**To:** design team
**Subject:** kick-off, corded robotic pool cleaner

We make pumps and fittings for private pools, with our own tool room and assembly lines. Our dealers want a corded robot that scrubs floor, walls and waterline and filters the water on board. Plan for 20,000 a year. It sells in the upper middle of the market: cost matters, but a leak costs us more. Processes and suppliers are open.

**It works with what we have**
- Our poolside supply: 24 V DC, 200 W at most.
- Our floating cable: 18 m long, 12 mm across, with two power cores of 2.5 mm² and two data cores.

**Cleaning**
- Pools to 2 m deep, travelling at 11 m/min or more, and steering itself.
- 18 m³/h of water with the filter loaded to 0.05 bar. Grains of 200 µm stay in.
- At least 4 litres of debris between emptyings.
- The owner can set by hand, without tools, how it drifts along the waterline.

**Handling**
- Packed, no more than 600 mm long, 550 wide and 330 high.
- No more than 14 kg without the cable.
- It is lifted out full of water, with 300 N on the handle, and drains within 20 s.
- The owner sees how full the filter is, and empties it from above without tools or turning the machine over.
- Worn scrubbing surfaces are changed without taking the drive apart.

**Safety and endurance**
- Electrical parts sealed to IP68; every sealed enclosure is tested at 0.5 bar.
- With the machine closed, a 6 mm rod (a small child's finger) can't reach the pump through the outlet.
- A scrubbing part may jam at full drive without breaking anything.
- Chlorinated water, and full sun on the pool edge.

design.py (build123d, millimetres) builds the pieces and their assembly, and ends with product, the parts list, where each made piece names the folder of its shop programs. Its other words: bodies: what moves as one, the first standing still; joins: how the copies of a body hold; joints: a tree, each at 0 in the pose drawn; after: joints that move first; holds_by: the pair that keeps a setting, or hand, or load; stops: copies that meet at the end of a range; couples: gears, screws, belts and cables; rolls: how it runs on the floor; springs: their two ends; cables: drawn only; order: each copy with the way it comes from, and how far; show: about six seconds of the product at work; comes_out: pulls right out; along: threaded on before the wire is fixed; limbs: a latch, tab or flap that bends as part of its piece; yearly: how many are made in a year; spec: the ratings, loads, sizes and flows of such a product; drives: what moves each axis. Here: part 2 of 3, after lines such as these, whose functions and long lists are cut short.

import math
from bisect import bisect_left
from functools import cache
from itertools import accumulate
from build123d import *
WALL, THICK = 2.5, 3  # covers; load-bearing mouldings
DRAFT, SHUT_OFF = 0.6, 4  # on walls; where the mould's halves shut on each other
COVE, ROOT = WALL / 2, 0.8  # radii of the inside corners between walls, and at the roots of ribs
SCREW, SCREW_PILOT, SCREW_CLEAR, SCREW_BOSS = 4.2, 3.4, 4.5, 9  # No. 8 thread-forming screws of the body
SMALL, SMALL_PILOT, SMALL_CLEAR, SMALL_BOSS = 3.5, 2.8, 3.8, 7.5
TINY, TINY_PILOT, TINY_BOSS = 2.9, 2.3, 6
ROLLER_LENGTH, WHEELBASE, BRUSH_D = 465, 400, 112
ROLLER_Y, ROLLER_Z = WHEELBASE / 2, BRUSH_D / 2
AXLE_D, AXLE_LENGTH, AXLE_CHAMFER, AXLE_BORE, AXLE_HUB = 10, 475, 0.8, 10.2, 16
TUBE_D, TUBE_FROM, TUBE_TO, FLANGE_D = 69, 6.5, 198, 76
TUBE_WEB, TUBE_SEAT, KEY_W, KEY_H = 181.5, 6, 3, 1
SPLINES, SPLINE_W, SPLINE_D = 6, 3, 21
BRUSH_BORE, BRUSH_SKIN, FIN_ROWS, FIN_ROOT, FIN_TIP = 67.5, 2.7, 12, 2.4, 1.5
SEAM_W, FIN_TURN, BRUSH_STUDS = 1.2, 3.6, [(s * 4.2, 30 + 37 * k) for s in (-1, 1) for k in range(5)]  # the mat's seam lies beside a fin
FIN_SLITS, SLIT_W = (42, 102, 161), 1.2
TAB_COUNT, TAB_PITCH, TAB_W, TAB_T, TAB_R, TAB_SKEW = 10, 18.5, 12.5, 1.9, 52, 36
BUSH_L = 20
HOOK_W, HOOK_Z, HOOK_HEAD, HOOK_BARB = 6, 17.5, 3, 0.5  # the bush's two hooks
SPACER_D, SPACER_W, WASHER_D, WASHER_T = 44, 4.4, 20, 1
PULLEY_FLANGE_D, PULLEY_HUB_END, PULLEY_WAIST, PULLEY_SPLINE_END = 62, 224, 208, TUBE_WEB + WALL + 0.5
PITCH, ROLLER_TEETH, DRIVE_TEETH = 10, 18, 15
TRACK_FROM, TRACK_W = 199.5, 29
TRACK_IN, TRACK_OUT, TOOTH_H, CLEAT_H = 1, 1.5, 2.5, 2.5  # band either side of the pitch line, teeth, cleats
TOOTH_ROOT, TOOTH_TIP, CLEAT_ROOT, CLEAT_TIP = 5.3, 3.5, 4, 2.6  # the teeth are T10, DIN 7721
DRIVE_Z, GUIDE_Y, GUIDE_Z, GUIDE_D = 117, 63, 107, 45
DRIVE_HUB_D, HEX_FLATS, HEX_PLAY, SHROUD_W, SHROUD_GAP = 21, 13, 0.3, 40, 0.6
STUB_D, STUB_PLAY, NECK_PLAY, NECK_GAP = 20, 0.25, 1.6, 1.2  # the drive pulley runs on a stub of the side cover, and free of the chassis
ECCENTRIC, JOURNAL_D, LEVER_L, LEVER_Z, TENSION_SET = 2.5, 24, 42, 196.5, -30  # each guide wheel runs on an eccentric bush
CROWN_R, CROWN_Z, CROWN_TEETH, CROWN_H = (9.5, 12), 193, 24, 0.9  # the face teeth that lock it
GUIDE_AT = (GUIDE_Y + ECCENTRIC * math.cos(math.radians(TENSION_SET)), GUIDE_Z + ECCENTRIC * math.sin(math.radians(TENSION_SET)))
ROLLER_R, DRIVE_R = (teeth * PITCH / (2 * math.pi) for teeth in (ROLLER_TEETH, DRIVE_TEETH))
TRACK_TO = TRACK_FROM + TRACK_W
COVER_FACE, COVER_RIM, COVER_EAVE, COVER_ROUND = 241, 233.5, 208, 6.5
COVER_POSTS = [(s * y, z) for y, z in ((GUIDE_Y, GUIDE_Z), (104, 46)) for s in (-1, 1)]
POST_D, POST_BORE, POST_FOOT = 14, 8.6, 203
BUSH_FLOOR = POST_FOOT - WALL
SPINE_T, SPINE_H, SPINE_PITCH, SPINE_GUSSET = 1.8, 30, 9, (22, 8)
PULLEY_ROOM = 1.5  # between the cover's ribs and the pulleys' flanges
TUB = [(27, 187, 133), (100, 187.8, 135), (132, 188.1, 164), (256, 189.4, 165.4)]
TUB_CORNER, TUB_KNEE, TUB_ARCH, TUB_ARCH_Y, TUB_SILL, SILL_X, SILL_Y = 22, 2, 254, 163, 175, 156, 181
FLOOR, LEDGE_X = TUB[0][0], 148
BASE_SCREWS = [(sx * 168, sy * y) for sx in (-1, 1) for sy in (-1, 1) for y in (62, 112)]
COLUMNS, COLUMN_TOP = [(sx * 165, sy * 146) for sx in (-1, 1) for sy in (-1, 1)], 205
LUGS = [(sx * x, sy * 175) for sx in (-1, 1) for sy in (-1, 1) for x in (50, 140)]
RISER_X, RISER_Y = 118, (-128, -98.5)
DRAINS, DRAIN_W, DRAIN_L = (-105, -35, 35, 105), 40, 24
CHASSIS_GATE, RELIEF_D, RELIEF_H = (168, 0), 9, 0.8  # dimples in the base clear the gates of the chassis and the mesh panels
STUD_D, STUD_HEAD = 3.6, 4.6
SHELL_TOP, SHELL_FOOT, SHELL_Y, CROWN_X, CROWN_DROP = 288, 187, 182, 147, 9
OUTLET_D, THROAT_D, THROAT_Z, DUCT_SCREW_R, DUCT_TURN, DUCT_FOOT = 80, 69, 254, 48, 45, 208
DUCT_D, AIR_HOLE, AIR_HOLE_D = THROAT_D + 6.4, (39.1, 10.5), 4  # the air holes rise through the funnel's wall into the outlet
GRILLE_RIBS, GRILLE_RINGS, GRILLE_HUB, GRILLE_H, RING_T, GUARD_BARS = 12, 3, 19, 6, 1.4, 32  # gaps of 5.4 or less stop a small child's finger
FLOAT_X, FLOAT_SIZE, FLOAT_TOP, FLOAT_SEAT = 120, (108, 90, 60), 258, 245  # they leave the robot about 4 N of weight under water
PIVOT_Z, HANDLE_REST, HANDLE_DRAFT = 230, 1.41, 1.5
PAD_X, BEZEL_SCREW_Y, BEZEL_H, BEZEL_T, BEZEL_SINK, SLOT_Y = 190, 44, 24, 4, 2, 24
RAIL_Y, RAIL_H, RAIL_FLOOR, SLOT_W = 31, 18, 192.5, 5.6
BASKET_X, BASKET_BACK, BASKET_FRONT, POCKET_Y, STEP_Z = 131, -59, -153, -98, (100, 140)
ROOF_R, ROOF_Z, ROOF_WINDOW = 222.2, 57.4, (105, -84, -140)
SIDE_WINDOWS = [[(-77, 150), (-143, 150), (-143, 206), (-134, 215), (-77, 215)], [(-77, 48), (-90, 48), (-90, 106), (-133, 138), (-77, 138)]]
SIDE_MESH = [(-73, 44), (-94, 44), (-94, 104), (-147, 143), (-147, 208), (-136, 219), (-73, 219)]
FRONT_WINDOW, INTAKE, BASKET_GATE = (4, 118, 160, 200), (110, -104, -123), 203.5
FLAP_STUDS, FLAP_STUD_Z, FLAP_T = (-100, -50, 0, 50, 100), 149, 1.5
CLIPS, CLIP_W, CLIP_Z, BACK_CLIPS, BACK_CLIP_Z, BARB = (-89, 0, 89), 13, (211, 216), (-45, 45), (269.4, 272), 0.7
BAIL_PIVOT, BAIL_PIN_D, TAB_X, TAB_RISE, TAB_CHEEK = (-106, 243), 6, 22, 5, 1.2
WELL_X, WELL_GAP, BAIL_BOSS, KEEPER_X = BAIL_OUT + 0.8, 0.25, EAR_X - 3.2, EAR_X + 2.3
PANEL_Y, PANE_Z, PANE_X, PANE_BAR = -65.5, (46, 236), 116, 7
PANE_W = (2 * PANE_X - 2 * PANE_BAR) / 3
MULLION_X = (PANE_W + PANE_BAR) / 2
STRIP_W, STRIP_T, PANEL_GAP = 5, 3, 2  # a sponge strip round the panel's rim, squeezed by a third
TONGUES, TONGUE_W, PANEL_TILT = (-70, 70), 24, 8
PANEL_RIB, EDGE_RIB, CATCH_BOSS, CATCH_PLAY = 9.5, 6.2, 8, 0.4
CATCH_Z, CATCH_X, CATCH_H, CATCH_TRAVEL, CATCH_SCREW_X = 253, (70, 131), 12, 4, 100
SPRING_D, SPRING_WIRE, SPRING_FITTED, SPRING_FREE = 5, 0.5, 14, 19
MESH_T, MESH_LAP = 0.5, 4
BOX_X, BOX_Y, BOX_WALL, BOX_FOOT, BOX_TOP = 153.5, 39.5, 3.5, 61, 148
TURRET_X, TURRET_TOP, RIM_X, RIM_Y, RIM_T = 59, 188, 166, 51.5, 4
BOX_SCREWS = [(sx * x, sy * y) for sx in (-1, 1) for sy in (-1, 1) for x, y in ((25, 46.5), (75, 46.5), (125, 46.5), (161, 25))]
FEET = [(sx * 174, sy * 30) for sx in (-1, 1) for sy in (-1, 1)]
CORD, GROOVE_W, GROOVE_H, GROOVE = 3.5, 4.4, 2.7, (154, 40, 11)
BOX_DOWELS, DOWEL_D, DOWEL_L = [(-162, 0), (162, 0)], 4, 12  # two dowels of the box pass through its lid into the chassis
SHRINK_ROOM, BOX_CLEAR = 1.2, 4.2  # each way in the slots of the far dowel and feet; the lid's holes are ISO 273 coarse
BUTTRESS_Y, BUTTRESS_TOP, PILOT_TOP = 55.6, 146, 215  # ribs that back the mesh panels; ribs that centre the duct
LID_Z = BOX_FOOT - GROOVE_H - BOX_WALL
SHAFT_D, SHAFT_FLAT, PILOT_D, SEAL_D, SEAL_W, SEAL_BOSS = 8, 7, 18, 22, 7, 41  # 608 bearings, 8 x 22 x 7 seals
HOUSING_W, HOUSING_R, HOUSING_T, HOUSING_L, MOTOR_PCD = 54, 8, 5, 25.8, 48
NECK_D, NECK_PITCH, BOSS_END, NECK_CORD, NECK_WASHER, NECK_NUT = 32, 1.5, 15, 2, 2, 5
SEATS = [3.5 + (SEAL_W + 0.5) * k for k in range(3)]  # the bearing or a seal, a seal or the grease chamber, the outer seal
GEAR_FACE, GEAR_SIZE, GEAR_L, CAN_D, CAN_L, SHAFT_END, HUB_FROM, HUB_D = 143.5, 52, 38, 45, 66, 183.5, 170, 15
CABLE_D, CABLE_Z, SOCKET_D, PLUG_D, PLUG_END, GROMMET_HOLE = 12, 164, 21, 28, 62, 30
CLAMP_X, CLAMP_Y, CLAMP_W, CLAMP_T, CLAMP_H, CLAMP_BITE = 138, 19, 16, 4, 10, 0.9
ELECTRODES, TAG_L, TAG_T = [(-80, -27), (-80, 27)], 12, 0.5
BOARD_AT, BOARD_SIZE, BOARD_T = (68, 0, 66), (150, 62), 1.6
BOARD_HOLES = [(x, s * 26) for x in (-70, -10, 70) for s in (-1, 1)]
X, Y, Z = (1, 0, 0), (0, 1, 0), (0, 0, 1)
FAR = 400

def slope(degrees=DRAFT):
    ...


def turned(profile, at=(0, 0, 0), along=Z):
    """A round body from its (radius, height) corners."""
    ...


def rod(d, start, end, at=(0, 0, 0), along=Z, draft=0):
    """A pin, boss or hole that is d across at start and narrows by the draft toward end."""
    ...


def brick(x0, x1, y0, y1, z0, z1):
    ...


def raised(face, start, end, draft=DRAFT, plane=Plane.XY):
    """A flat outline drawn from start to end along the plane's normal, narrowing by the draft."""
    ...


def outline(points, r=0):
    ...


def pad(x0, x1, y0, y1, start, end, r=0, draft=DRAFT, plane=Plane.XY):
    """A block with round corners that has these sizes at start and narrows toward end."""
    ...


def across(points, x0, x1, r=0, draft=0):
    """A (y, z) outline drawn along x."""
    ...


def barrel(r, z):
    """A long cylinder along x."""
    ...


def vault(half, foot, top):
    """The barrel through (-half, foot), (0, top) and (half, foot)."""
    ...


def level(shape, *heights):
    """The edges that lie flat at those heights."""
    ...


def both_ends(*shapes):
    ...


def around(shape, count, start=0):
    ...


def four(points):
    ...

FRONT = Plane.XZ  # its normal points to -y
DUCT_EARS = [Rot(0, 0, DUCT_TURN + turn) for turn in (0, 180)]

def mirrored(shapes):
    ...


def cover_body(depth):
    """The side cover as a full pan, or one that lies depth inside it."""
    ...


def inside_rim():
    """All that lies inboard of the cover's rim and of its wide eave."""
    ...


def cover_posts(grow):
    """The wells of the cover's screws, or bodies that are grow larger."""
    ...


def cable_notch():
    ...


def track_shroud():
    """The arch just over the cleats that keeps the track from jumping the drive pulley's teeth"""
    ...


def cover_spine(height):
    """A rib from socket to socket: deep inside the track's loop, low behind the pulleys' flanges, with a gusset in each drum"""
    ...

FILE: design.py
@cache
def make_side_cover():
    tip, root = TUBE_TO + WALL + 0.5, COVER_FACE - 1
    lean = (root - tip) * slope(0.5)
    posts = [turned([(0, POST_FOOT), (POST_D / 2 - 0.3, POST_FOOT), (POST_D / 2, root), (0, root)], (*at, 0)) for at in COVER_POSTS]  # the upper ones clamp the guide wheels' bushes
    posts += [rod(AXLE_HUB + 0.3, root, PULLEY_HUB_END + WASHER_T + 0.3, (y, ROLLER_Z, 0), draft=DRAFT) for y in (-ROLLER_Y, ROLLER_Y)]
    stub = turned([(STUB_D / 2 - 0.8, tip), (STUB_D / 2, tip + 1.5), (STUB_D / 2 + lean, root), (STUB_D / 2 - 2 - lean, root), (STUB_D / 2 - 2, tip)], (0, DRIVE_Z, 0))  # the drive pulley's
    ribs = [Pos(0, DRIVE_Z) * rib for rib in around(pad(STUB_D / 2 - 1, 42, -0.95, 0.95, root, ROLLER_LENGTH / 2 + PULLEY_ROOM), 6)]
    ribs += [Pos(*at) * rib for at in COVER_POSTS[:2] for rib in around(pad(5, JOURNAL_D / 2 + ECCENTRIC + 3, -1, 1, root, TRACK_TO + 0.5), 4, 45)]  # the wheels' thrust ribs
    spines = [cover_spine(ROLLER_Z + s * SPINE_PITCH / 2) for s in (-1, 1)]
    with BuildPart() as cover:
        add(cover_body(0))
        add(cover_body(THICK), mode=Mode.SUBTRACT)
        add(inside_rim(), mode=Mode.SUBTRACT)
        add([*posts, *spines, stub, track_shroud()])
        fillet(cover.edges(Select.NEW), ROOT)
        add(ribs)
        fillet(cover.edges(Select.NEW), ROOT)
        for y in (-ROLLER_Y, ROLLER_Y):  # axle sockets
            add(turned([(0, 220), (AXLE_D / 2 + 1.4, 220), (AXLE_D / 2 + 1.4, PULLEY_HUB_END + 1.3), (AXLE_D / 2 + 0.05, PULLEY_HUB_END + 3.8), (AXLE_D / 2 + 0.05, COVER_FACE - THICK), (0, COVER_FACE - THICK)], (y, ROLLER_Z, 0)), mode=Mode.SUBTRACT)
        add(cover_posts(0) + [rod(SCREW_CLEAR, 200, 210, (*at, 0)) for at in COVER_POSTS], mode=Mode.SUBTRACT)
        add(cable_notch(), mode=Mode.SUBTRACT)
    return cover.part


# ---------------------------------------------------------------- rollers and tracks


def tube_key(grow):
    """The rib that turns the brush, opposite its seam."""
    return pad(-KEY_W / 2 - grow, KEY_W / 2 + grow, TUBE_FROM + 18 - 190 * grow, TUBE_TO - 2 + 90 * grow, TUBE_D / 2 - 1, TUBE_D / 2 + KEY_H + grow, draft=3, plane=Plane.XZ).rotate(Axis.Z, 180)


def tube_bore(z):
    """The inner radius of the tube at that place."""
    return TUBE_D / 2 - 2 - (z - TUBE_FROM - TUBE_SEAT) * slope(0.5)


def stud_holes():
    """The holes in the tube that the brush's edges button into."""
    return [rod(STUD_D + 0.1, TUBE_D / 2 + 1, tube_bore(z) - 1, (x, 0, z), (0, -1, 0)) for x, z in BRUSH_STUDS]


def spline(grow, start, end):
    key = pad(-SPLINE_D / 2 - grow, SPLINE_D / 2 + grow, -SPLINE_W / 2 - grow, SPLINE_W / 2 + grow, start, end, draft=0.5)
    return rod(AXLE_HUB + 2 * grow, start, end, draft=0.5).fuse(*(key.rotate(Axis.Z, 360 * k / SPLINES) for k in range(SPLINES // 2)))


def tube_cores():
    """The long room in the tube, and the short one round its splined socket."""
    r = TUBE_D / 2 - 2
    long = turned([(0, 0), (r, 0), (r, TUBE_FROM + TUBE_SEAT), (tube_bore(TUBE_WEB), TUBE_WEB), (0, TUBE_WEB)])
    with BuildPart() as short:
        add(rod(TUBE_D - 2 * WALL, TUBE_TO + 1, TUBE_WEB + WALL, draft=1))
        add(rod(SPLINE_D + 4.4, TUBE_WEB, TUBE_TO, draft=DRAFT), mode=Mode.SUBTRACT)
        add(around(pad(11, 34, -1, 1, TUBE_WEB, TUBE_TO - 1), SPLINES, 30), mode=Mode.SUBTRACT)
        fillet(level(short, TUBE_WEB + WALL), ROOT)
        add([spline(0, TUBE_TO, TUBE_WEB + WALL), rod(AXLE_D + 2, TUBE_WEB, TUBE_TO)])
        add(spline(ROOT + 0.1, TUBE_TO, TUBE_TO - ROOT - 0.1))  # room for the round root of the pulley's splines
    return long.fillet(COVE, level(long, TUBE_WEB)), short.part


def hook_windows():
    """The windows in the tube that the bush's hooks catch in."""
    return both_ends(pad(-HOOK_W / 2 - 0.3, HOOK_W / 2 + 0.3, HOOK_Z - 0.1, HOOK_Z + HOOK_HEAD + 0.3, TUBE_D / 2 - 3, TUBE_D / 2 + 1, draft=-1, plane=Plane.XZ))


@cache
def make_roller_tube():
    with BuildPart() as tube:
        add(turned([(0, TUBE_FROM), (TUBE_D / 2, TUBE_FROM), (TUBE_D / 2, TUBE_TO - THICK), (FLANGE_D / 2, TUBE_TO - THICK + 0.5), (FLANGE_D / 2, TUBE_TO), (0, TUBE_TO)]))
        add(tube_key(0))
        add(tube_cores(), mode=Mode.SUBTRACT)
        add(hook_windows() + stud_holes(), mode=Mode.SUBTRACT)
    return tube.part


def running_bore(d, start, middle, end, lead=0.4):
    """A moulded bearing bore: d across where its two core pins meet, with a lead-in at each end."""
    first, last = (d / 2 + abs(z - middle) * slope(0.55) for z in (start, end))
    return turned([(0, start), (first + lead, start), (first, start + lead), (d / 2, middle), (last, end - lead), (last + lead, end), (0, end)])


def hook_taper():
    """A hook and the way to its barb narrow together, to the hook's width at the barb."""
    w = HOOK_W / 2 + HOOK_Z * slope(SHUT_OFF)
    return pad(-w, w, 0, TUBE_D / 2 + 0.3, 0, HOOK_Z + HOOK_HEAD, draft=SHUT_OFF)


def under_hook():
    """The way through the bush's flange to a hook's barb."""
    r = TUBE_D / 2 - 2
    return across([(r - 0.7, 0), (r + 3, 0), (r + 3, HOOK_Z), (r - 0.4, HOOK_Z)], -HOOK_W, HOOK_W) & hook_taper()


@cache
def make_roller_bush():
    face, r = TUBE_FROM - THICK, TUBE_D / 2 - 2 + 0.03
    tip, barb = HOOK_Z + HOOK_HEAD, r + HOOK_BARB
    hook = across([(r - 2.4, TUBE_FROM), (barb, TUBE_FROM), (barb - 0.1, HOOK_Z + 0.6), (r - 0.8, tip), (r - 1.8, tip)], -HOOK_W, HOOK_W) & hook_taper()
    with BuildPart() as bush:
        add(turned([(0, face), (FLANGE_D / 2, face), (FLANGE_D / 2, TUBE_FROM), (r, TUBE_FROM), (r, TUBE_FROM + TUBE_SEAT - 1), (r - 0.6, TUBE_FROM + TUBE_SEAT),
                    (r - 2.3, TUBE_FROM + TUBE_SEAT), (r - 2.5, TUBE_FROM), (AXLE_HUB / 2, TUBE_FROM), (AXLE_HUB / 2 - 0.2, face + BUSH_L), (0, face + BUSH_L)]))
        add(both_ends(pad(-HOOK_W, HOOK_W, r - 4, TUBE_D, TUBE_FROM, tip, draft=-DRAFT)), mode=Mode.SUBTRACT)
        add(both_ends(hook))
        add(both_ends(under_hook()), mode=Mode.SUBTRACT)
        add(running_bore(AXLE_BORE, face, face + BUSH_L / 2, face + BUSH_L), mode=Mode.SUBTRACT)
        add(around(rod(8, 0, 10, (25, 0, 0)), 4, 45), mode=Mode.SUBTRACT)  # the tube floods and drains here
    return bush.part


def brush_seam():
    return brick(-SEAM_W / 2, SEAM_W / 2, -BRUSH_BORE / 2 - BRUSH_SKIN - 0.5, 0, 0, TUBE_TO)


@cache
def make_brush():
    """A mat that wraps round the tube and buttons into it along both edges, so that it is changed with the roller in place."""
    r, start, end = BRUSH_BORE / 2 + BRUSH_SKIN, TUBE_FROM + 0.2, TUBE_TO - THICK - 0.2
    tip = math.sqrt((BRUSH_D / 2) ** 2 - (FIN_TIP / 2) ** 2)
    cuts = [start - SLIT_W / 2, *FIN_SLITS, end + SLIT_W / 2]
    fin = outline([(r - 1, -FIN_ROOT / 2), (tip, -FIN_TIP / 2), (tip, FIN_TIP / 2), (r - 1, FIN_ROOT / 2)])
    row = [raised(fin, a + SLIT_W / 2, b - SLIT_W / 2, 0) for a, b in zip(cuts, cuts[1:])]
    tab = pad(-TAB_T / 2, TAB_T / 2, -TAB_W / 2, TAB_W / 2, r - 1, TAB_R, draft=1, plane=Plane.YZ)
    row += [(Pos(0, 0, (start + end) / 2 + TAB_PITCH * (k - (TAB_COUNT - 1) / 2)) * tab.rotate(Axis.X, TAB_SKEW * (-1) ** k)).rotate(Axis.Z, 180 / FIN_ROWS) for k in range(TAB_COUNT)]
    with BuildPart() as brush:
        add(rod(2 * r, start, end))
        add([piece for one in row for piece in around(one, FIN_ROWS, FIN_TURN)])
        add([rod(BRUSH_BORE, 0, TUBE_TO), tube_key(0.1), brush_seam()], mode=Mode.SUBTRACT)
        add([stud(r - 1 - math.sqrt(tube_bore(z) ** 2 - (abs(x) + STUD_D / 2) ** 2), (x, 1 - r, z), Y) for x, z in BRUSH_STUDS])
    return brush.part


def toothed(teeth, r, start, end):
    """A pulley's drum, with a groove at its lowest point."""
    tip = r - TRACK_IN
    groove = outline([(-TOOTH_ROOT / 2 - 0.7, -tip - 0.5), (TOOTH_ROOT / 2 + 0.7, -tip - 0.5), (TOOTH_TIP / 2 + 0.3, -tip + TOOTH_H + 0.2), (-TOOTH_TIP / 2 - 0.3, -tip + TOOTH_H + 0.2)])
    with BuildSketch() as section:
        Circle(tip + 0.1)
        add(around(groove, teeth), mode=Mode.SUBTRACT)
    return raised(section.sketch.face(), start, end, 0.5)


def drum_room(r, hub, floor, grow=0):
    """The hollow of a pulley, open to the outside."""
    wall, top = r - TRACK_IN - TOOTH_H - 2 + grow, ROLLER_LENGTH / 2 + 1
    room = turned([(hub / 2 + 0.15, floor), (wall - 0.6, floor), (wall - 0.2, top), (hub / 2 - 0.15, top)])
    return room.fillet(COVE, level(room, floor))


@cache
def make_roller_pulley():
    out = ROLLER_LENGTH / 2
    with BuildPart() as pulley:
        add([toothed(ROLLER_TEETH, ROLLER_R, out - THICK, TUBE_TO), rod(PULLEY_FLANGE_D, out - THICK, out), spline(0.03, TUBE_TO, PULLEY_SPLINE_END)])
        fillet(level(pulley, TUBE_TO).filter_by(lambda e: math.hypot(e.center().X, e.center().Y) < SPLINE_D), ROOT)
        add([drum_room(ROLLER_R, AXLE_HUB, TUBE_TO + WALL), rod(AXLE_HUB + 4, PULLEY_HUB_END, out)], mode=Mode.SUBTRACT)
        add(running_bore(AXLE_BORE, PULLEY_SPLINE_END, PULLEY_WAIST, PULLEY_HUB_END), mode=Mode.SUBTRACT)
    return pulley.part


def flat_bore(floor, mouth):
    """The socket for a motor's 8 mm shaft and its flat, with a lead-in."""
    r, flat = SHAFT_D / 2 + 0.03, SHAFT_FLAT - SHAFT_D / 2 + 0.03
    wide = r + (floor - mouth) * slope()
    return turned([(0, floor), (r, floor), (wide, mouth + 0.5), (wide + 0.5, mouth), (0, mouth)]) - pad(flat, 9, -9, 9, floor, mouth)


def hex_face(flats):
    with BuildSketch() as face:
        RegularPolygon(flats / 2, 6, rotation=30, major_radius=False)
    return face.sketch.face()


def drive_hub_bore(start, end):
    """The section of a motor's 8 mm shaft with its flat, and 0.06 of play."""
    return rod(SHAFT_D + 0.06, start, end) - brick(SHAFT_FLAT - SHAFT_D / 2 + 0.03, 9, -9, 9, start, end)


@cache
def make_drive_hub():
    """It spreads the torque from the shaft's narrow flat over six faces of the pulley"""
    with BuildPart() as hub:
        with BuildSketch(Plane.XY.offset(HUB_FROM)):
            add(hex_face(HEX_FLATS))
        extrude(amount=SHAFT_END - HUB_FROM)
        add(drive_hub_bore(HUB_FROM, SHAFT_END), mode=Mode.SUBTRACT)
    return hub.part


@cache
def make_drive_pulley():
    """It runs on the cover's stub, right under the track, and floats on the hub: the motor's shaft carries torque only."""
    out, well, floor = ROLLER_LENGTH / 2, DRIVE_HUB_D / 2 - THICK, TUBE_TO + WALL
    mouth = HEX_FLATS + HEX_PLAY + 2 * (SHAFT_END - HUB_FROM) * slope()
    bore, lean = (STUB_D + STUB_PLAY) / 2, (out - floor) * slope(0.5)
    with BuildPart() as pulley:
        add([toothed(DRIVE_TEETH, DRIVE_R, out - THICK, TUBE_TO), rod(2 * DRIVE_R + 4, out - THICK, out), rod(DRIVE_HUB_D, TUBE_TO, HUB_FROM, draft=0.5)])
        fillet(level(pulley, TUBE_TO).sort_by(SortBy.LENGTH)[-1], ROOT)
        add(turned([(0, SHAFT_END + THICK), (well - 0.2, SHAFT_END + THICK), (well, floor), (bore, floor), (bore + lean, out - 1), (bore + lean + 0.8, out), (0, out)]), mode=Mode.SUBTRACT)
        fillet(level(pulley, SHAFT_END + THICK), COVE)
        add(drum_room(DRIVE_R, 2 * bore + 2 * WALL, floor), mode=Mode.SUBTRACT)
        add(raised(hex_face(mouth), HUB_FROM, SHAFT_END), mode=Mode.SUBTRACT)
        add(around(rod(2 * COVE, HUB_FROM, SHAFT_END, (mouth / math.sqrt(3) - 1, 0, 0), draft=DRAFT), 6, 30), mode=Mode.SUBTRACT)  # round reliefs take the notch out of the socket's corners
        add(rod(mouth + 2.4, HUB_FROM, HUB_FROM + 1.5, draft=45), mode=Mode.SUBTRACT)
    return pulley.part


def crown_teeth():
    """The face teeth between a tension bush and the chassis."""
    return around(across([(-CROWN_H - 0.2, CROWN_Z - 0.2), (CROWN_H + 0.2, CROWN_Z - 0.2), (0, CROWN_Z + CROWN_H)], CROWN_R[0] - 1, CROWN_R[1] + 1), CROWN_TEETH)


def crown(start, end):
    """The ring that carries them, from its root to its face."""
    (inner, outer), lean = CROWN_R, abs(end - start) * slope()
    return turned([(inner - lean, start), (outer + lean, start), (outer, end), (inner, end)])


@cache
def make_tension_bush():
    """The eccentric that a guide wheel runs on. With the cover's screw two turns loose, its lever clicks it round, 0.7 of track a tooth."""
    r, seat, at = JOURNAL_D / 2, LEVER_Z + WALL, (ECCENTRIC, 0, 0)
    socket = SCREW_BOSS + 1
    with BuildPart() as hollow:
        add(rod(JOURNAL_D - 4, TRACK_TO, seat, at, draft=0.5))
        add([rod(socket + 3.8, seat, POST_FOOT, draft=DRAFT), brick(-FAR, -ECCENTRIC, -FAR, FAR, seat, seat + 1.2)], mode=Mode.SUBTRACT)
        add([pad(0, r + ECCENTRIC, -0.95, 0.95, seat, TRACK_TO - 3, draft=0.5).rotate(Axis.Z, turn) for turn in (-130, -65, 0, 65, 130)], mode=Mode.SUBTRACT)
        add(rod(POST_D - 0.4, POST_FOOT, TRACK_TO, draft=-0.5))
    with BuildPart() as bush:
        with BuildSketch(Plane.XY.offset(LEVER_Z)):
            with Locations(at):
                Circle(r + 3.5)
            with Locations((LEVER_L / 2, 0)):
                SlotOverall(LEVER_L, 8)
        extrude(amount=WALL)
        add([rod(JOURNAL_D, seat, TRACK_TO, at, draft=0.5), crown(LEVER_Z, CROWN_Z), rod(socket + 4, LEVER_Z, CROWN_Z + 1, draft=DRAFT)])
        add([hollow.part, rod(socket, CROWN_Z, BUSH_FLOOR, draft=DRAFT), rod(SCREW_CLEAR, LEVER_Z, POST_FOOT), *crown_teeth()], mode=Mode.SUBTRACT)
    return bush.part


@cache
def make_guide_wheel():
    r, hub, mid, lean = GUIDE_D / 2, JOURNAL_D / 2 + 2.4, TRACK_FROM + TRACK_W / 2, TRACK_W / 2 * slope()
    with BuildPart() as wheel:
        add(turned([(0, TRACK_FROM), (hub, TRACK_FROM), (hub + 0.2, mid - 1.25), (r - 2.7, mid - 1.25), (r - 2.5, TRACK_FROM), (r - lean, TRACK_FROM), (r, mid),
                    (r - lean, TRACK_TO), (r - 2.5, TRACK_TO), (r - 2.7, mid + 1.25), (hub + 0.2, mid + 1.25), (hub, TRACK_TO), (0, TRACK_TO)]))
        add(running_bore(JOURNAL_D, TRACK_FROM, mid, TRACK_TO, 0.7), mode=Mode.SUBTRACT)
    return wheel.part


def track_line(off):
    """The track's pitch line from the middle of its lower run, or a line that lies off outside it: straights and arcs."""
    guide = -(GUIDE_D / 2 + TRACK_OUT + CLEAT_H)
    wheels = [(Vector(y, z), r + off) for y, z, r in ((ROLLER_Y, ROLLER_Z, ROLLER_R), (*GUIDE_AT, guide), (0, DRIVE_Z, DRIVE_R), (-GUIDE_AT[0], GUIDE_AT[1], guide), (-ROLLER_Y, ROLLER_Z, ROLLER_R))]
    normals = [Vector(0, -1)]
    for (a, ra), (b, rb) in zip(wheels, wheels[1:]):
        normals.append((b - a).normalized().rotate(Axis.Z, -math.degrees(math.acos((ra - rb) / (b - a).length))))
    normals.append(Vector(0, -1))
    at, edges = Vector(0, ROLLER_Z - ROLLER_R - off), []
    for (centre, r), enter, leave in zip(wheels, normals, normals[1:]):
        edges.append(Edge.make_line(at, centre + enter * r))
        at = centre + leave * r
        edges.append(Edge.make_tangent_arc(centre + enter * r, enter.rotate(Axis.Z, 90), at))
    return edges + [Edge.make_line(at, (0, ROLLER_Z - ROLLER_R - off))]


def track_places():
    """Where each tooth sits on the pitch line."""
    edges = track_line(0)
    length = sum(e.length for e in edges)
    count, places = 2 * round(length / PITCH / 2), []
    for k in range(count):
        run = length * k / count
        for edge in edges:
            if run <= edge.length:
                break
            run -= edge.length
        way = edge.tangent_at(run / edge.length)
        places.append(Location(edge.position_at(run / edge.length), math.degrees(math.atan2(way.Y, way.X))))
    return places


@cache
def make_track():
    """An endless timing belt with cleats on its back, as it runs. Aramid cords on its pitch line keep the pitch."""
    tooth = outline([(-TOOTH_ROOT / 2 - 0.2, TRACK_IN - 0.6), (TOOTH_ROOT / 2 + 0.2, TRACK_IN - 0.6), (TOOTH_TIP / 2, TRACK_IN + TOOTH_H), (-TOOTH_TIP / 2, TRACK_IN + TOOTH_H)])
    cleat = outline([(-CLEAT_TIP / 2, -TRACK_OUT - CLEAT_H), (CLEAT_TIP / 2, -TRACK_OUT - CLEAT_H), (CLEAT_ROOT / 2, -TRACK_OUT + 0.6), (-CLEAT_ROOT / 2, -TRACK_OUT + 0.6)])
    band, places = Face(Wire(track_line(TRACK_OUT)), [Wire(track_line(-TRACK_IN))]), track_places()
    with BuildPart() as track:
        with BuildSketch(Plane.XY.offset(TRACK_FROM)):
            add(band)
            add([place * tooth for place in places] + [place * cleat for place in places[::2]])
        extrude(amount=TRACK_W, dir=Z)
    return track.part


@cache
def make_axle():
    with BuildPart() as axle:
        Cylinder(AXLE_D / 2, AXLE_LENGTH)
        chamfer(axle.edges().filter_by(GeomType.CIRCLE), AXLE_CHAMFER)
    return axle.part


@cache
def make_centre_spacer():
    with BuildPart() as spacer:
        add(turned([(AXLE_BORE / 2, -SPACER_W / 2), (WASHER_D / 2, -SPACER_W / 2), (WASHER_D / 2 + 1, -1.5), (SPACER_D / 2, -1.5), (SPACER_D / 2, 1.5), (WASHER_D / 2 + 1, 1.5), (WASHER_D / 2, SPACER_W / 2), (AXLE_BORE / 2, SPACER_W / 2)]))
    return spacer.part


# ---------------------------------------------------------------- chassis and base


def tub_x(z):
    """Half the chassis's outer width at that height."""
    (z0, x0, _), (z1, x1, _) = next(pair for pair in zip(TUB, TUB[1:]) if z <= pair[1][0])
    return x0 + (x1 - x0) * (z - z0) / (z1 - z0)


@cache
def tub_body(depth):
    """The chassis's outer body, or one that lies depth inside it."""
    lifts = (depth, 0.4 * depth, 0.4 * depth, 2 + depth)
    rows = [Vector(x - depth, y - depth, z + lift) for (z, x, y), lift in zip(TUB, lifts)]
    runs = [rows[:1]]
    for below, knee, above in zip(rows, rows[1:], rows[2:]):  # each knee is rounded
        a, b = (knee + (row - knee).normalized() * TUB_KNEE for row in (below, above))
        runs[-1].append(a)
        runs += [[a, (a + knee * 2 + b) / 4, b], [b]]
    runs[-1].append(rows[-1])
    with BuildPart() as body:
        for run in runs:
            add(Solid.make_loft([Pos(0, 0, z) * outline(centred(2 * x, 2 * y), TUB_CORNER - depth).outer_wire() for x, y, z in run], ruled=len(run) == 2))
    return body.part


@cache
def above_tub():
    """All that lies above the chassis's arches and sills."""
    with BuildPart() as room:
        add(brick(-FAR, FAR, -FAR, FAR, TUB_SILL + 5, FAR))
        add(vault(TUB_ARCH_Y, SHELL_FOOT, TUB_ARCH), mode=Mode.SUBTRACT)
        add(pad(-SILL_X - 2.5, SILL_X + 2.5, -FAR, FAR, TUB_SILL, 260, draft=-SHUT_OFF))
    return room.part


def tub_wells(grow):
    """The wells of the shell's screws, or bodies that are grow larger."""
    return [rod(POST_BORE + 2.2 + 2 * grow, 85, COLUMN_TOP - WALL + grow, (*at, 0), draft=0.5) for at in COLUMNS]


def slotted(d, at, start, end, draft=0):
    """A hole or boss of the motor unit that is d across at start. At the -x end it is drawn out along x, so that unlike mouldings may shrink differently."""
    with BuildSketch() as section:
        with Locations(at):
            SlotOverall(d + 2 * SHRINK_ROOM, d)
    return raised(section.sketch.face(), start, end, draft) if at[0] < 0 else rod(d, start, end, (*at, 0), draft=draft)


def tub_side_holes(side):
    """The holes in one side wall, each open to the outside."""
    holes = [rod(DRIVE_HUB_D + NECK_PLAY, 183, FAR, (0, 0, DRIVE_Z), X), *(rod(SCREW_PILOT, tub_x(z) - 1, FAR, (0, y, z), X) for y, z in COVER_POSTS)]
    holes += [rod(SCREW_CLEAR, 185, FAR, (0, s * BEZEL_SCREW_Y, PIVOT_Z), X) for s in (-1, 1)]
    holes += [across([(-SLOT_Y, PIVOT_Z - SLOT_W / 2), (SLOT_Y, PIVOT_Z - SLOT_W / 2), (SLOT_Y, PIVOT_Z + SLOT_W / 2), (-SLOT_Y, PIVOT_Z + SLOT_W / 2)], 185, FAR, 2.6)]
    return holes + [rod(GROMMET_HOLE, 184, FAR, (0, 0, CABLE_Z), X)] if side > 0 else [hole.rotate(Axis.Z, 180) for hole in holes]

@cache
def make_chassis():
    with BuildPart() as room:
        add(tub_body(THICK))
        add(tub_wells(WALL), mode=Mode.SUBTRACT)
        fillet(room.edges(Select.NEW), ROOT)
        add([rod(SCREW_BOSS, FLOOR, FLOOR + 15, (*at, 0), draft=DRAFT) for at in BASE_SCREWS] + [rod(SCREW_BOSS + 0.4, FLOOR, LID_Z, (*at, 0), draft=DRAFT) for at in FEET], mode=Mode.SUBTRACT)
        add([slotted(SCREW_BOSS + 0.4, at, FLOOR, LID_Z, DRAFT) for at in BOX_DOWELS], mode=Mode.SUBTRACT)
        fillet(level(room, FLOOR + THICK), THICK / 2)
        add(pad(-LEDGE_X, LEDGE_X, THICK - TUB[0][2] + 0.1, TUB[0][2] - THICK - 0.1, FLOOR + THICK + 2, FLOOR - 1))
    side = [rod(SCREW_BOSS + 0.8, 186, end, (0, *at), X, DRAFT) for at, end in zip(COVER_POSTS, (BUSH_FLOOR - 0.3,) * 2 + (POST_FOOT,) * 2)]
    side += [rod(DRIVE_HUB_D + NECK_PLAY + 5.2, 186, TUBE_TO - NECK_GAP, (0, 0, DRIVE_Z), X, DRAFT)]
    side += [Plane.YZ * Pos(*at) * rib for at, end in zip(COVER_POSTS, (CROWN_Z - 0.5,) * 2 + (TRACK_FROM - 0.5,) * 2) for rib in around(pad(3, 11, -1.1, 1.1, 186, end), 4, 45)]
    lock = crown(186, CROWN_Z).fuse(*crown_teeth()) & crown(186, CROWN_Z + CROWN_H)
    side += [Plane.YZ * Pos(*at) * lock for at in COVER_POSTS[:2]]
    side += [pad(-BEZEL_SCREW_Y - BEZEL_H / 2, BEZEL_SCREW_Y + BEZEL_H / 2, PIVOT_Z - BEZEL_H / 2, PIVOT_Z + BEZEL_H / 2, 188, PAD_X, BEZEL_H / 2 - 1, plane=Plane.YZ)]
    with BuildPart() as chassis:
        add(tub_body(0))
        add(both_ends(*side, brick(-SILL_X, SILL_X, -SILL_Y, -160, TUB_SILL - THICK, TUB_SILL + 1)))
        fillet([e for e in level(chassis, TUB_SILL - THICK) if e.length > SILL_X and abs(e.center().Y) < SILL_Y - 1], THICK / 2)
        add([rod(SCREW_BOSS, TUB_SILL - 1, TUB_SILL - 14, (*at, 0), draft=DRAFT) for at in LUGS])
        add([room.part, above_tub() & brick(-FAR, FAR, -FAR, FAR, 0, FAR) - tub_body(THICK + 1)], mode=Mode.SUBTRACT)  # the rim; the columns stand above it
        add(tub_wells(0) + [rod(SCREW_CLEAR, COLUMN_TOP - 5, COLUMN_TOP + 1, (*at, 0)) for at in COLUMNS], mode=Mode.SUBTRACT)
        add([rod(SCREW_PILOT, 0, 60, (*at, 0)) for at in BASE_SCREWS + FEET] + [rod(SCREW_PILOT, 155, 180, (*at, 0)) for at in LUGS], mode=Mode.SUBTRACT)
        add([hole for at in BOX_DOWELS for hole in (slotted(DOWEL_D, at, 0, LID_Z), slotted(DOWEL_D + 1.4, at, LID_Z, LID_Z - 1, 45))], mode=Mode.SUBTRACT)
        add(tub_side_holes(1) + tub_side_holes(-1), mode=Mode.SUBTRACT)
    return chassis.part


def step_height(y):
    """The underside of a basket's sloping step, where its riser meets it."""
    return STEP_Z[0] + (STEP_Z[1] - STEP_Z[0]) * (y - POCKET_Y) / (BASKET_FRONT - POCKET_Y)


def above_step(gap):
    return across([(y, step_height(y) - gap) for y in (-160, -90)] + [(-90, 200), (-160, 200)], -RISER_X - 6, RISER_X + 6)


def riser(depth, foot):
    """The duct from an intake slot up to its basket, or a body that lies depth inside it."""
    grow = (FLOOR - foot) * slope() - depth
    return pad(-RISER_X - grow, RISER_X + grow, RISER_Y[0] - grow, RISER_Y[1] + grow, foot, 128, 7 + grow)


def drain_studs(x):
    return [(x + s * 18, DRAIN_L / 2 + 7) for s in (-1, 0, 1)]


def gate_reliefs():
    return both_ends(*(rod(RELIEF_D, FLOOR, FLOOR - RELIEF_H, (*at, 0), draft=30) for at in (CHASSIS_GATE, (TONGUES[1], PANEL_Y + WALL / 2))))


@cache
def make_base():
    (_, x, y), under, back, side = TUB[0], FLOOR - THICK, BASKET_BACK + 0.3, BASKET_X + 0.3
    guide = raised(outline([(side, back - 18), (side + 3.4, back - 18), (side + 3.4, back + 3.4), (side - 10, back + 3.4), (side - 10, back), (side, back)]), FLOOR, 118, 0.5)
    with BuildPart() as base:
        add(pad(-x, x, -y, y, FLOOR, under, TUB_CORNER))
        add(both_ends(riser(0, FLOOR) - above_step(0.2), pad(-RISER_X, RISER_X, *RISER_Y, under, 15, 7), pad(4 - LEDGE_X, LEDGE_X - 4, -41, -39, FLOOR, FLOOR + 10)))
        add(both_ends(guide, guide.mirror(Plane.YZ)))
        roots = [e for face in base.faces().filter_by(Plane.XY) if face.area > x * y for wire in face.inner_wires() for e in wire.edges()]
        fillet([e for e in roots if not (abs(abs(e.center().X) - side) < 0.1 or abs(abs(e.center().Y) + back) < 0.1)], COVE)  # but for where the baskets stand
        add(both_ends(riser(WALL, 14)) + gate_reliefs(), mode=Mode.SUBTRACT)
        add([pad(at - DRAIN_W / 2, at + DRAIN_W / 2, -DRAIN_L / 2, DRAIN_L / 2, under, FLOOR, 4, 0) for at in DRAINS], mode=Mode.SUBTRACT)
        add([rod(STUD_D + 0.1, under, FLOOR, (*at, 0)) for drain in DRAINS for at in drain_studs(drain)], mode=Mode.SUBTRACT)
        add([rod(SCREW_CLEAR, under, FLOOR, (*at, 0)) for at in BASE_SCREWS], mode=Mode.SUBTRACT)
    return base.part


def stud(grip, at, along):
    """A soft stud that buttons through a wall."""
    return turned([(0, 0), (STUD_D / 2, 0), (STUD_D / 2, grip), (STUD_HEAD / 2, grip), (STUD_HEAD / 2, grip + 0.5), (1.1, grip + 2.5), (0, grip + 2.5)], at, along)


@cache
def make_drain_flap():
    with BuildPart() as flap:
        with BuildSketch():
            with Locations((0, 3.5)):
                RectangleRounded(DRAIN_W + 10, DRAIN_L + 17, 4)
        extrude(amount=-FLAP_T)
        add([stud(THICK, (*at, 0), Z) for at in drain_studs(0)])
    return flap.part


@cache
def make_outlet_duct():
    r, length, foot = THROAT_D / 2, THROAT_Z - DUCT_FOOT, THROAT_Z - GRILLE_H
    pitch = (r - GRILLE_HUB / 2 + RING_T) / (GRILLE_RINGS + 1)
    with BuildPart() as duct:
        add([rod(DUCT_D, THROAT_Z, DUCT_FOOT, draft=DRAFT), DUCT_EARS[0] * pad(-DUCT_SCREW_R - 7, DUCT_SCREW_R + 7, -7, 7, THROAT_Z, THROAT_Z - THICK, 6)])
        add(turned([(0, THROAT_Z), (r, THROAT_Z), (r + (length - 4) * slope(), DUCT_FOOT + 4), (r + 1.7, DUCT_FOOT), (0, DUCT_FOOT)]), mode=Mode.SUBTRACT)
        add(around(pad(r + 0.5, r + 2.7, -1.3, 1.3, DUCT_FOOT + 4, TURRET_TOP + 2), GUARD_BARS, 15))  # they keep fingers off the impeller
        add(around(pad(6, r + 1, -0.9, 0.9, THROAT_Z, foot, draft=1), GRILLE_RIBS))
        for k in range(1, GRILLE_RINGS + 1):
            out = GRILLE_HUB / 2 + k * pitch
            add(turned([(out - RING_T, THROAT_Z), (out, THROAT_Z), (out - 0.06, foot), (out - RING_T + 0.06, foot)]))
        add(rod(GRILLE_HUB, THROAT_Z, foot, draft=1))
        add([rod(GRILLE_HUB - 4, foot, THROAT_Z - WALL, draft=1), *(at * rod(SCREW_CLEAR + 1, THROAT_Z - 5, THROAT_Z, (DUCT_SCREW_R, 0, 0)) for at in DUCT_EARS)], mode=Mode.SUBTRACT)
    return duct.part


@cache
def make_float():
    (w, l, h), seat = FLOAT_SIZE, FLOAT_SEAT - FLOAT_TOP
    with BuildPart() as block:
        add(pad(-w / 2, w / 2, -l / 2, l / 2, -h, 0, 10, 1.5))
        fillet(block.edges().group_by(Axis.Z)[-1], 4)
        add([rod(25, -h, seat, draft=1.5), rod(SCREW_BOSS + 0.4, 0, seat, draft=1)], mode=Mode.SUBTRACT)
    return block.part


# ---------------------------------------------------------------- baskets


def basket_side(y, depth=0):
    """Half the basket's width there."""
    return BASKET_X - depth - (BASKET_BACK - y) * slope()


@cache
def basket_body(depth):
    """The basket's outer body, or the room that lies depth inside it and is open at the back."""
    back, rise = BASKET_BACK + 2 * depth, depth * math.hypot(1, (STEP_Z[1] - STEP_Z[0]) / (BASKET_FRONT - POCKET_Y))
    pocket, front = POCKET_Y + depth, BASKET_FRONT + depth
    side = [(y, FLOOR + depth + (BASKET_BACK - y) * slope()) for y in (back, pocket)] + [(y, step_height(y) + rise) for y in (pocket, front)] + [(front, 300), (back, 300)]
    plan = [(s * basket_side(y, depth), y) for s, y in ((1, 0), (1, -200), (-1, -200), (-1, 0))]
    body = across(side, -FAR, FAR) & raised(outline(plan), 0, 300, 0) & barrel(ROOF_R - depth, ROOF_Z)
    return body.fillet(COVE + (WALL - depth) / 2, [e for e in body.edges() if e.center().Y < back - 1])


def basket_side_holes():
    """The mesh windows, the catch's hole and the bore of the bail's pin in the +x side, from outside to just past the wall."""
    bolt = brick(126, FAR, PANEL_Y - 0.1, PANEL_Y + 3, CATCH_Z - CATCH_H / 2 - 0.3, CATCH_Z + CATCH_H / 2 + 0.3)
    return [*(across(window, 126, FAR, 3) for window in SIDE_WINDOWS), bolt, rod(BAIL_PIN_D + 0.06, 126, FAR, (0, *BAIL_PIVOT), X)]


def basket_roof_hole():
    x, back, front = ROOF_WINDOW
    return pad(-x, x, front, back, 200, FAR, 3, 0) - barrel(ROOF_R - WALL - 1, ROOF_Z)


def basket_floor_holes():
    """The intake in the step, and the slots for the panel's tongues."""
    x, back, front = INTAKE
    intake = pad(-x, x, front, back, -FAR, 140, 4, 0) - above_step(-4.5)
    return [intake, *(brick(at - TONGUE_W / 2 - 0.3, at + TONGUE_W / 2 + 0.3, PANEL_Y - 0.4, PANEL_Y + WALL + 0.4, -FAR, FLOOR + WALL + 1) for at in TONGUES)]


@cache
def make_basket():
    (x0, x1, z0, z1), tip = FRONT_WINDOW, BASKET_FRONT - 0.42 - BARB
    barbs = [across([(BASKET_FRONT + 1, CLIP_Z[0]), (tip, CLIP_Z[0]), (tip, CLIP_Z[0] + 2), (BASKET_FRONT, CLIP_Z[1]), (BASKET_FRONT + 1, CLIP_Z[1])], x - CLIP_W / 2, x + CLIP_W / 2) for x in CLIPS]
    tip = BASKET_BACK + 0.52 + BARB
    barbs += [across([(BASKET_BACK - 1, BACK_CLIP_Z[0]), (tip, BACK_CLIP_Z[0]), (tip, BACK_CLIP_Z[0] + 0.6), (BASKET_BACK - 1, BACK_CLIP_Z[1] - 0.8)], x - CLIP_W / 2, x + CLIP_W / 2) for x in BACK_CLIPS]
    stop = pad(113, 115, 256, 275, 100, STRIP_W + 0.1 - PANEL_Y, plane=FRONT)
    with BuildPart() as basket:
        add(basket_body(0))
        add(basket_body(WALL).cut(*mirrored([stop])), mode=Mode.SUBTRACT)
        add(rod(5, BASKET_FRONT + 1, BASKET_FRONT - 0.42 - BARB, (0, 0, BASKET_GATE), Y))  # the gate's pad
        add(barbs + mirrored([rod(11, 129, BAIL_BOSS, (0, *BAIL_PIVOT), X, DRAFT)]))
        add([*mirrored(basket_side_holes()), basket_roof_hole(), *basket_floor_holes()], mode=Mode.SUBTRACT)
        add(mirrored([pad(x0, x1, z0, z1, -BASKET_FRONT - 3, -BASKET_FRONT + 1, 3, 0, FRONT)]), mode=Mode.SUBTRACT)
        add([rod(STUD_D + 0.1, BASKET_FRONT - 1, BASKET_FRONT + 3, (x, 0, FLAP_STUD_Z), Y) for x in FLAP_STUDS], mode=Mode.SUBTRACT)
    return basket.part


def flap_line(off):
    """The intake flap's section where it lies on the basket's wall and step, or a line that lies off above it."""
    wall, rise = BASKET_FRONT + WALL + off, (WALL + off) * math.hypot(1, (STEP_Z[1] - STEP_Z[0]) / (BASKET_FRONT - POCKET_Y))
    return [(wall, FLAP_STUD_Z + 5), *((y, step_height(y) + rise) for y in (wall, POCKET_Y))]


@cache
def make_intake_flap():
    with BuildPart() as flap:
        add(across(flap_line(0) + flap_line(FLAP_T)[::-1], -INTAKE[0] - 6, INTAKE[0] + 6))
        fillet(level(flap, flap_line(0)[1][1]), COVE)
        add([stud(WALL, (x, BASKET_FRONT + WALL, FLAP_STUD_Z), (0, -1, 0)) for x in FLAP_STUDS])
    return flap.part


def panel_edge(gap, depth):
    """Half width, foot and top of the basket's inside, less the gap, at that depth before the panel's face."""
    y = PANEL_Y - depth
    return basket_side(y, WALL + gap), FLOOR + WALL + gap + (BASKET_BACK - y) * slope(), ROOF_Z + math.sqrt((ROOF_R - WALL - gap) ** 2 - y**2)


def panel_rim(gap, r=0):
    """A body as deep as the panel's rim, that follows the basket's inside at that gap."""
    rims = [(depth, *panel_edge(gap, depth)) for depth in (0, STRIP_W)]
    return Solid.make_loft([Pos(0, 0, -depth) * outline([(-x, -foot), (x, -foot), (x, -top), (-x, -top)], r).outer_wire() for depth, x, foot, top in rims], ruled=True)


def panel_hollow():
    x, foot, top = panel_edge(PANEL_GAP + 2, STRIP_W)
    hollow = pad(-x, x, -top, -foot, -STRIP_W, -WALL, COVE, 1)
    return hollow.fillet(ROOT, level(hollow, -WALL))


@cache
def make_mesh_panel():
    """Drawn lying flat, its ribbed side up. Under suction its mullions bear on the motor box, and its top bar on the shell."""
    h, (half, low, high) = (PANE_Z[1] - PANE_Z[0] - PANE_BAR) / 2, panel_edge(PANEL_GAP, 0)
    seat, edge = CATCH_X[0] - SPRING_FITTED, CATCH_H / 2 + 0.3
    top, foot = -PANE_Z[1] - 3, -PANE_Z[0] + 9
    grid = [pad(1 - half, half - 1, y - 1, y + 1, 0, PANEL_RIB) for y in (top, -sum(PANE_Z) / 2, foot)]
    grid += [pad(s * x - 1, s * x + 1, end, foot + 1, 0, PANEL_RIB) for s in (-1, 1) for x, end in ((MULLION_X, 2 - high), (half - 2, top - 1))]
    tongues = [pad(x - TONGUE_W / 2, x + TONGUE_W / 2, foot, -FLOOR - 0.3, 0, WALL) for x in TONGUES]
    ribs = [rod(TINY_BOSS + 0.4, -WALL, -CATCH_BOSS, (CATCH_SCREW_X, -CATCH_Z, 0), draft=1)]
    ribs += [pad(seat - 2.2, seat, -CATCH_Z - 4.6, -CATCH_Z + 4.6, 0, 6, draft=0), rod(TINY_BOSS, 0, WALL + 0.4, (CATCH_SCREW_X, -CATCH_Z, 0))]
    ribs += [pad(a, b, -CATCH_Z + s * y - 0.9, -CATCH_Z + s * y + 0.9, 0, rise) for s in (-1, 1) for a, b, y, rise in ((seat, seat + 9, SPRING_D / 2 + 1.2, 6), (78, 122, edge + 0.9, WALL))]
    with BuildPart() as panel:
        add(panel_rim(PANEL_GAP, 1))
        add(panel_hollow(), mode=Mode.SUBTRACT)
        with BuildSketch():
            with Locations((0, -sum(PANE_Z) / 2)):
                with GridLocations(PANE_W + PANE_BAR, h + PANE_BAR, 3, 2):
                    RectangleRounded(PANE_W, h, 3)
        extrude(amount=-WALL, dir=Z, mode=Mode.SUBTRACT)
        add(grid)
        fillet([e for face in panel.faces() if face.center().Z > 1 for e in level(face, 0)], ROOT)
        add(tongues + mirrored(ribs))
        add(mirrored([brick(PANE_X + 3, FAR, -FAR, FAR, EDGE_RIB, FAR)]), mode=Mode.SUBTRACT)  # here the base's guides back the panel against the suction
        add(mirrored([rod(TINY_PILOT, 1.3 - CATCH_BOSS, 4, (CATCH_SCREW_X, -CATCH_Z, 0))]), mode=Mode.SUBTRACT)
    return panel.part


@cache
def make_panel_seal():
    with BuildPart() as seal:  # as sold; the basket squeezes it
        add(panel_rim(PANEL_GAP - STRIP_T, 2))
        add(panel_rim(PANEL_GAP, 1), mode=Mode.SUBTRACT)
    return seal.part


@cache
def make_catch():
    inner, tip = CATCH_X
    with BuildPart() as catch:
        with BuildSketch(Plane.XY.offset(0.1)):
            add(outline([(inner, -CATCH_H / 2), (tip, -CATCH_H / 2), (tip, CATCH_H / 2), (inner, CATCH_H / 2)]))
            with Locations((CATCH_SCREW_X + CATCH_TRAVEL / 2, 0)):
                SlotOverall(TINY_BOSS + CATCH_TRAVEL, TINY_BOSS + CATCH_PLAY, mode=Mode.SUBTRACT)
        extrude(amount=WALL, dir=Z)
        add(raised(outline([(tip - 2.4, 0.1), (tip, 0.1), (tip, 1.7)]), -CATCH_H, CATCH_H, 0, FRONT), mode=Mode.SUBTRACT)  # its lead-in
        add([pad(inner, inner + 2.6, -CATCH_H / 2, CATCH_H / 2, WALL + 0.1, 7.5), *(pad(x, x + 1.6, -5, 5, WALL, 4.6) for x in (76, 80, 84))])
        add(rod(SPRING_D - 2 * SPRING_WIRE - 0.6, inner + 1, inner - 6, (0, 0, SPRING_D / 2 + 0.1), X))
    return catch.part


@cache
def make_catch_spring():
    with BuildPart() as spring:
        add(turned([(SPRING_D / 2 - SPRING_WIRE, 0), (SPRING_D / 2, 0), (SPRING_D / 2, SPRING_FITTED), (SPRING_D / 2 - SPRING_WIRE, SPRING_FITTED)]))
    return spring.part


def centred(w, h):
    return [(-w / 2, -h / 2), (w / 2, -h / 2), (w / 2, h / 2), (-w / 2, h / 2)]


MESH_OUTLINES = {"panel": centred(2 * (PANE_X + MESH_LAP), PANE_Z[1] - PANE_Z[0] + 2 * MESH_LAP),
                 "front": centred(2 * (FRONT_WINDOW[1] + MESH_LAP), FRONT_WINDOW[3] - FRONT_WINDOW[2] + 2 * MESH_LAP), "side": SIDE_MESH}


def mesh(which):
    """A sheet of 180 micron polyester mesh; its weave is left out"""
    with BuildPart() as sheet:
        with BuildSketch():
            add(outline(MESH_OUTLINES[which], 2))
        extrude(amount=MESH_T, dir=Z)
    return sheet.part


@cache
def make_panel_mesh():
    return mesh("panel")


@cache
def make_front_mesh():
    return mesh("front")


@cache
def make_side_mesh():
    return mesh("side")


# ---------------------------------------------------------------- motor unit


def box_wall(half, z):
    """Where a drafted wall of the motor box stands at that height."""
    return half - (z - BOX_FOOT) * slope()


@cache
def box_body(depth):
    """The motor box's outer body, or the room that lies depth inside it and is open below."""
    with BuildPart() as body:
        for x, top in ((BOX_X, BOX_TOP), (TURRET_X, TURRET_TOP)):
            add(pad(depth - x, x - depth, depth - BOX_Y, BOX_Y - depth, BOX_FOOT, top - depth, 10 - depth))
        fillet(level(body, BOX_TOP - depth, TURRET_TOP - depth), BOX_WALL / 2)
    return body.part


MOTOR_SCREWS = four([(MOTOR_PCD / 2 * math.cos(math.radians(45)), MOTOR_PCD / 2 * math.sin(math.radians(45)))])
NECK_SEAT, CLAMP_Z = BOSS_END - 1.35 * NECK_CORD, CABLE_Z - CLAMP_T


def neck_bore():
    """The box's bore for a seal housing, with the room of its O-ring and a lead-in."""
    r, room = NECK_D / 2 + 0.06, NECK_D / 2 + 0.78 * NECK_CORD
    return turned([(0, HOUSING_T - 1), (r, HOUSING_T - 1), (r, NECK_SEAT), (room, NECK_SEAT), (room, BOSS_END - 0.4), (room + 0.3, BOSS_END), (0, BOSS_END)])


def socket_hole():
    return rod(SOCKET_D + 0.2, TURRET_X - 6, FAR, (0, 0, CABLE_Z), X)


def rib(corners, t):
    """A drafted rib of that (y, z) outline, t thick at its foot."""
    foot = min(z for _, z in corners)
    return across(corners, -t, t) & pad(-t / 2, t / 2, -FAR / 2, FAR / 2, foot, max(z for _, z in corners), draft=0.5)


@cache
def make_motor_box():
    seat = [(-3.2, DRIVE_Z - HOUSING_W / 2 + 2), (3.2, DRIVE_Z - HOUSING_W / 2 + 2), (3.9, BOX_TOP), (-3.9, BOX_TOP)]
    seats = [Pos(0, s * (NECK_D / 2 + 5.5)) * across(seat, GEAR_FACE + HOUSING_T, BOX_X) for s in (-1, 1)]
    gussets = [Pos(x, 0) * rib([(36.5, BOX_FOOT + 1), (44, BOX_FOOT + 1), (43.5, BOX_FOOT + 14), (40.8, BOX_TOP - 30), (36.5, BOX_TOP - 26)], 2.8) for x, y in BOX_SCREWS if y > BOX_Y]
    buttress = rib([(36.5, BOX_FOOT), (BUTTRESS_Y, BOX_FOOT), (BUTTRESS_Y - 0.75, BUTTRESS_TOP), (36.5, BUTTRESS_TOP + 14)], 3.6)
    r = DUCT_D / 2 - (THROAT_Z - PILOT_TOP + 3) * slope() + 0.15
    pilot = rib([(r - 0.2, TURRET_TOP - 1), (r + 8, TURRET_TOP - 1), (r + 3.5, PILOT_TOP), (r + 2, PILOT_TOP), (r, PILOT_TOP - 3)], 3)
    post = rod(SCREW_BOSS + 0.4, BOX_TOP - 1, CLAMP_Z, draft=DRAFT) + rib([(-13, BOX_TOP - 1), (13, BOX_TOP - 1), (4, CABLE_Z - CLAMP_H), (-4, CABLE_Z - CLAMP_H)], 2.8).rotate(Axis.Z, 90)
    boss = rod(SEAL_BOSS, HOUSING_T + 3, BOSS_END, draft=DRAFT)
    with BuildPart() as box:
        add([box_body(0), pad(-RIM_X, RIM_X, -RIM_Y, RIM_Y, BOX_FOOT, BOX_FOOT + RIM_T, 12)])
        fillet([e for e in level(box, BOX_FOOT + RIM_T) if abs(e.center().X) < BOX_X and abs(e.center().Y) < BOX_Y], BOX_WALL / 2)
        add(both_ends(*gussets, *(Pos(s * MULLION_X, 0) * buttress for s in (-1, 1))))
        fillet([e for e in box.edges(Select.NEW) if e.center().Z > BOX_FOOT + RIM_T - 0.1], ROOT)
        add([rod(SMALL_BOSS, BOX_FOOT + 1, BOX_FOOT + 14, (*at, 0), draft=DRAFT) for at in BOX_SCREWS])
        add([at * boss for at in MOTORS] + around(pilot, 4, 45) + [Pos(CLAMP_X, s * CLAMP_Y) * post for s in (-1, 1)])
        add([turned([(0, 0), (DOWEL_D / 2 - 0.02, 0), (DOWEL_D / 2 - 0.12, 1 - DOWEL_L), (DOWEL_D / 2 - 0.7, -DOWEL_L), (0, -DOWEL_L)], (*at, BOX_FOOT)) for at in BOX_DOWELS])
        add(box_body(BOX_WALL).cut(*both_ends(*seats)), mode=Mode.SUBTRACT)
        add([*(at * neck_bore() for at in MOTORS), socket_hole()], mode=Mode.SUBTRACT)
        add([rod(SCREW_CLEAR, BOX_TOP - 5, TURRET_TOP, (*at, 0)) for at in ELECTRODES], mode=Mode.SUBTRACT)
        add([rod(SMALL_PILOT + 0.15, BOX_FOOT, BOX_FOOT + 14, (*at, 0), draft=DRAFT) for at in BOX_SCREWS], mode=Mode.SUBTRACT)
        add([rod(SCREW_PILOT + 0.15, CLAMP_Z, BOX_TOP, (CLAMP_X, s * CLAMP_Y, 0), draft=DRAFT) for s in (-1, 1)], mode=Mode.SUBTRACT)
    return box.part


def housing_flange(start, middle, end):
    """The square flange, with a forging's draft either side of its middle."""
    w = HOUSING_W / 2
    return pad(-w, w, -w, w, middle, start, HOUSING_R, 4) + pad(-w, w, -w, w, middle, end, HOUSING_R, 4)


@cache
def make_seal_housing():
    """The nut's grip holds the motor's torque, and behind it the flange's edge under the box's roof. The neck is M32 x 1.5; the seat is 22 H7."""
    r, seat = NECK_D / 2, SEAL_D / 2
    with BuildPart() as housing:
        add(housing_flange(0, HOUSING_T / 2, HOUSING_T))
        add(turned([(0, HOUSING_T), (r, HOUSING_T), (r, HOUSING_L - 1), (r - 1, HOUSING_L), (0, HOUSING_L)]))
        add(turned([(0, 0), (PILOT_D / 2 + 0.02, 0), (PILOT_D / 2 + 0.02, SEATS[0]), (seat, SEATS[0]), (seat, HOUSING_L - 0.8), (seat + 0.3, HOUSING_L), (0, HOUSING_L)]), mode=Mode.SUBTRACT)
        with Locations(*[(*at, HOUSING_T) for at in MOTOR_SCREWS]):
            CounterSinkHole(SCREW_CLEAR / 2, 4.5, counter_sink_angle=90)
    return housing.part


@cache
def make_cable_clip():
    """One of the two like halves of the cable's clamp. Three ridges bite into the jacket."""
    r, w, l = CABLE_D / 2 + 0.1, CLAMP_W / 2, CLAMP_Y + 5.5
    ridges = [corner for x in (-4.5, 0, 4.5) for corner in ((r, x - 1.2), (r - CLAMP_BITE, x - 0.4), (r - CLAMP_BITE, x + 0.4), (r, x + 1.2))]
    with BuildPart() as clip:
        add(pad(-w, w, -l, l, 0, CLAMP_H, 3))
        add(pad(WALL - w, w - WALL, -l - 1, l + 1, CLAMP_T, CLAMP_H, draft=-DRAFT) - rod(2 * (r + WALL), -w, w, along=X), mode=Mode.SUBTRACT)
        add(turned([(0, -w), (r + 0.6, -w), (r, 1 - w), *ridges, (r, w - 1), (r + 0.6, w), (0, w)], along=X), mode=Mode.SUBTRACT)
        with Locations((0, -CLAMP_Y, CLAMP_T), (0, CLAMP_Y, CLAMP_T)):
            Hole(SCREW_CLEAR / 2)
    return clip.part


def groove_line(off):
    x, y, r = GROOVE
    return outline(centred(2 * (x + off), 2 * (y + off)), r + off)


BOARD_SCREWS = [(BOARD_AT[0] + x, y) for x, y in BOARD_HOLES]


@cache
def make_box_lid():
    top = LID_Z + BOX_WALL
    with BuildPart() as lid:
        add([pad(-RIM_X, RIM_X, -RIM_Y, RIM_Y, top, LID_Z, 12), *(pad(-FEET[-1][0] - 6, FEET[-1][0] + 6, s * FEET[-1][1] - 7, s * FEET[-1][1] + 7, top, LID_Z, 6) for s in (-1, 1))])
        with BuildSketch(Plane.XY.offset(top)):  # the lips of the gasket's groove
            for off, mode in ((GROOVE_W / 2 + 1.8, Mode.ADD), (GROOVE_W / 2, Mode.SUBTRACT), (-GROOVE_W / 2, Mode.ADD), (-GROOVE_W / 2 - 1.8, Mode.SUBTRACT)):
                add(groove_line(off), mode=mode)
            with Locations(*BOX_SCREWS):
                Circle(SMALL_BOSS / 2)
        extrude(amount=GROOVE_H, dir=Z)
        add([rod(TINY_BOSS + 0.4, top, BOARD_AT[2], (*at, 0), draft=DRAFT) for at in BOARD_SCREWS])
        add([pad(x - 1.1, x + 1.1, -37, 37, LID_Z, LID_Z - 7) for x in (-100, -50, 0, 50, 100)] + [pad(-140, 140, y - 1.1, y + 1.1, LID_Z, LID_Z - 7) for y in (-14, 14)])
        add([rod(BOX_CLEAR, LID_Z, BOX_FOOT, (*at, 0)) for at in BOX_SCREWS] + [slotted(SCREW_CLEAR, at, LID_Z, top) for at in FEET], mode=Mode.SUBTRACT)
        add([slotted(DOWEL_D + 0.1, at, LID_Z, top) for at in BOX_DOWELS], mode=Mode.SUBTRACT)
        add([rod(TINY_PILOT + 0.1, BOARD_AT[2], top - 1, (*at, 0), draft=DRAFT) for at in BOARD_SCREWS], mode=Mode.SUBTRACT)
    return lid.part
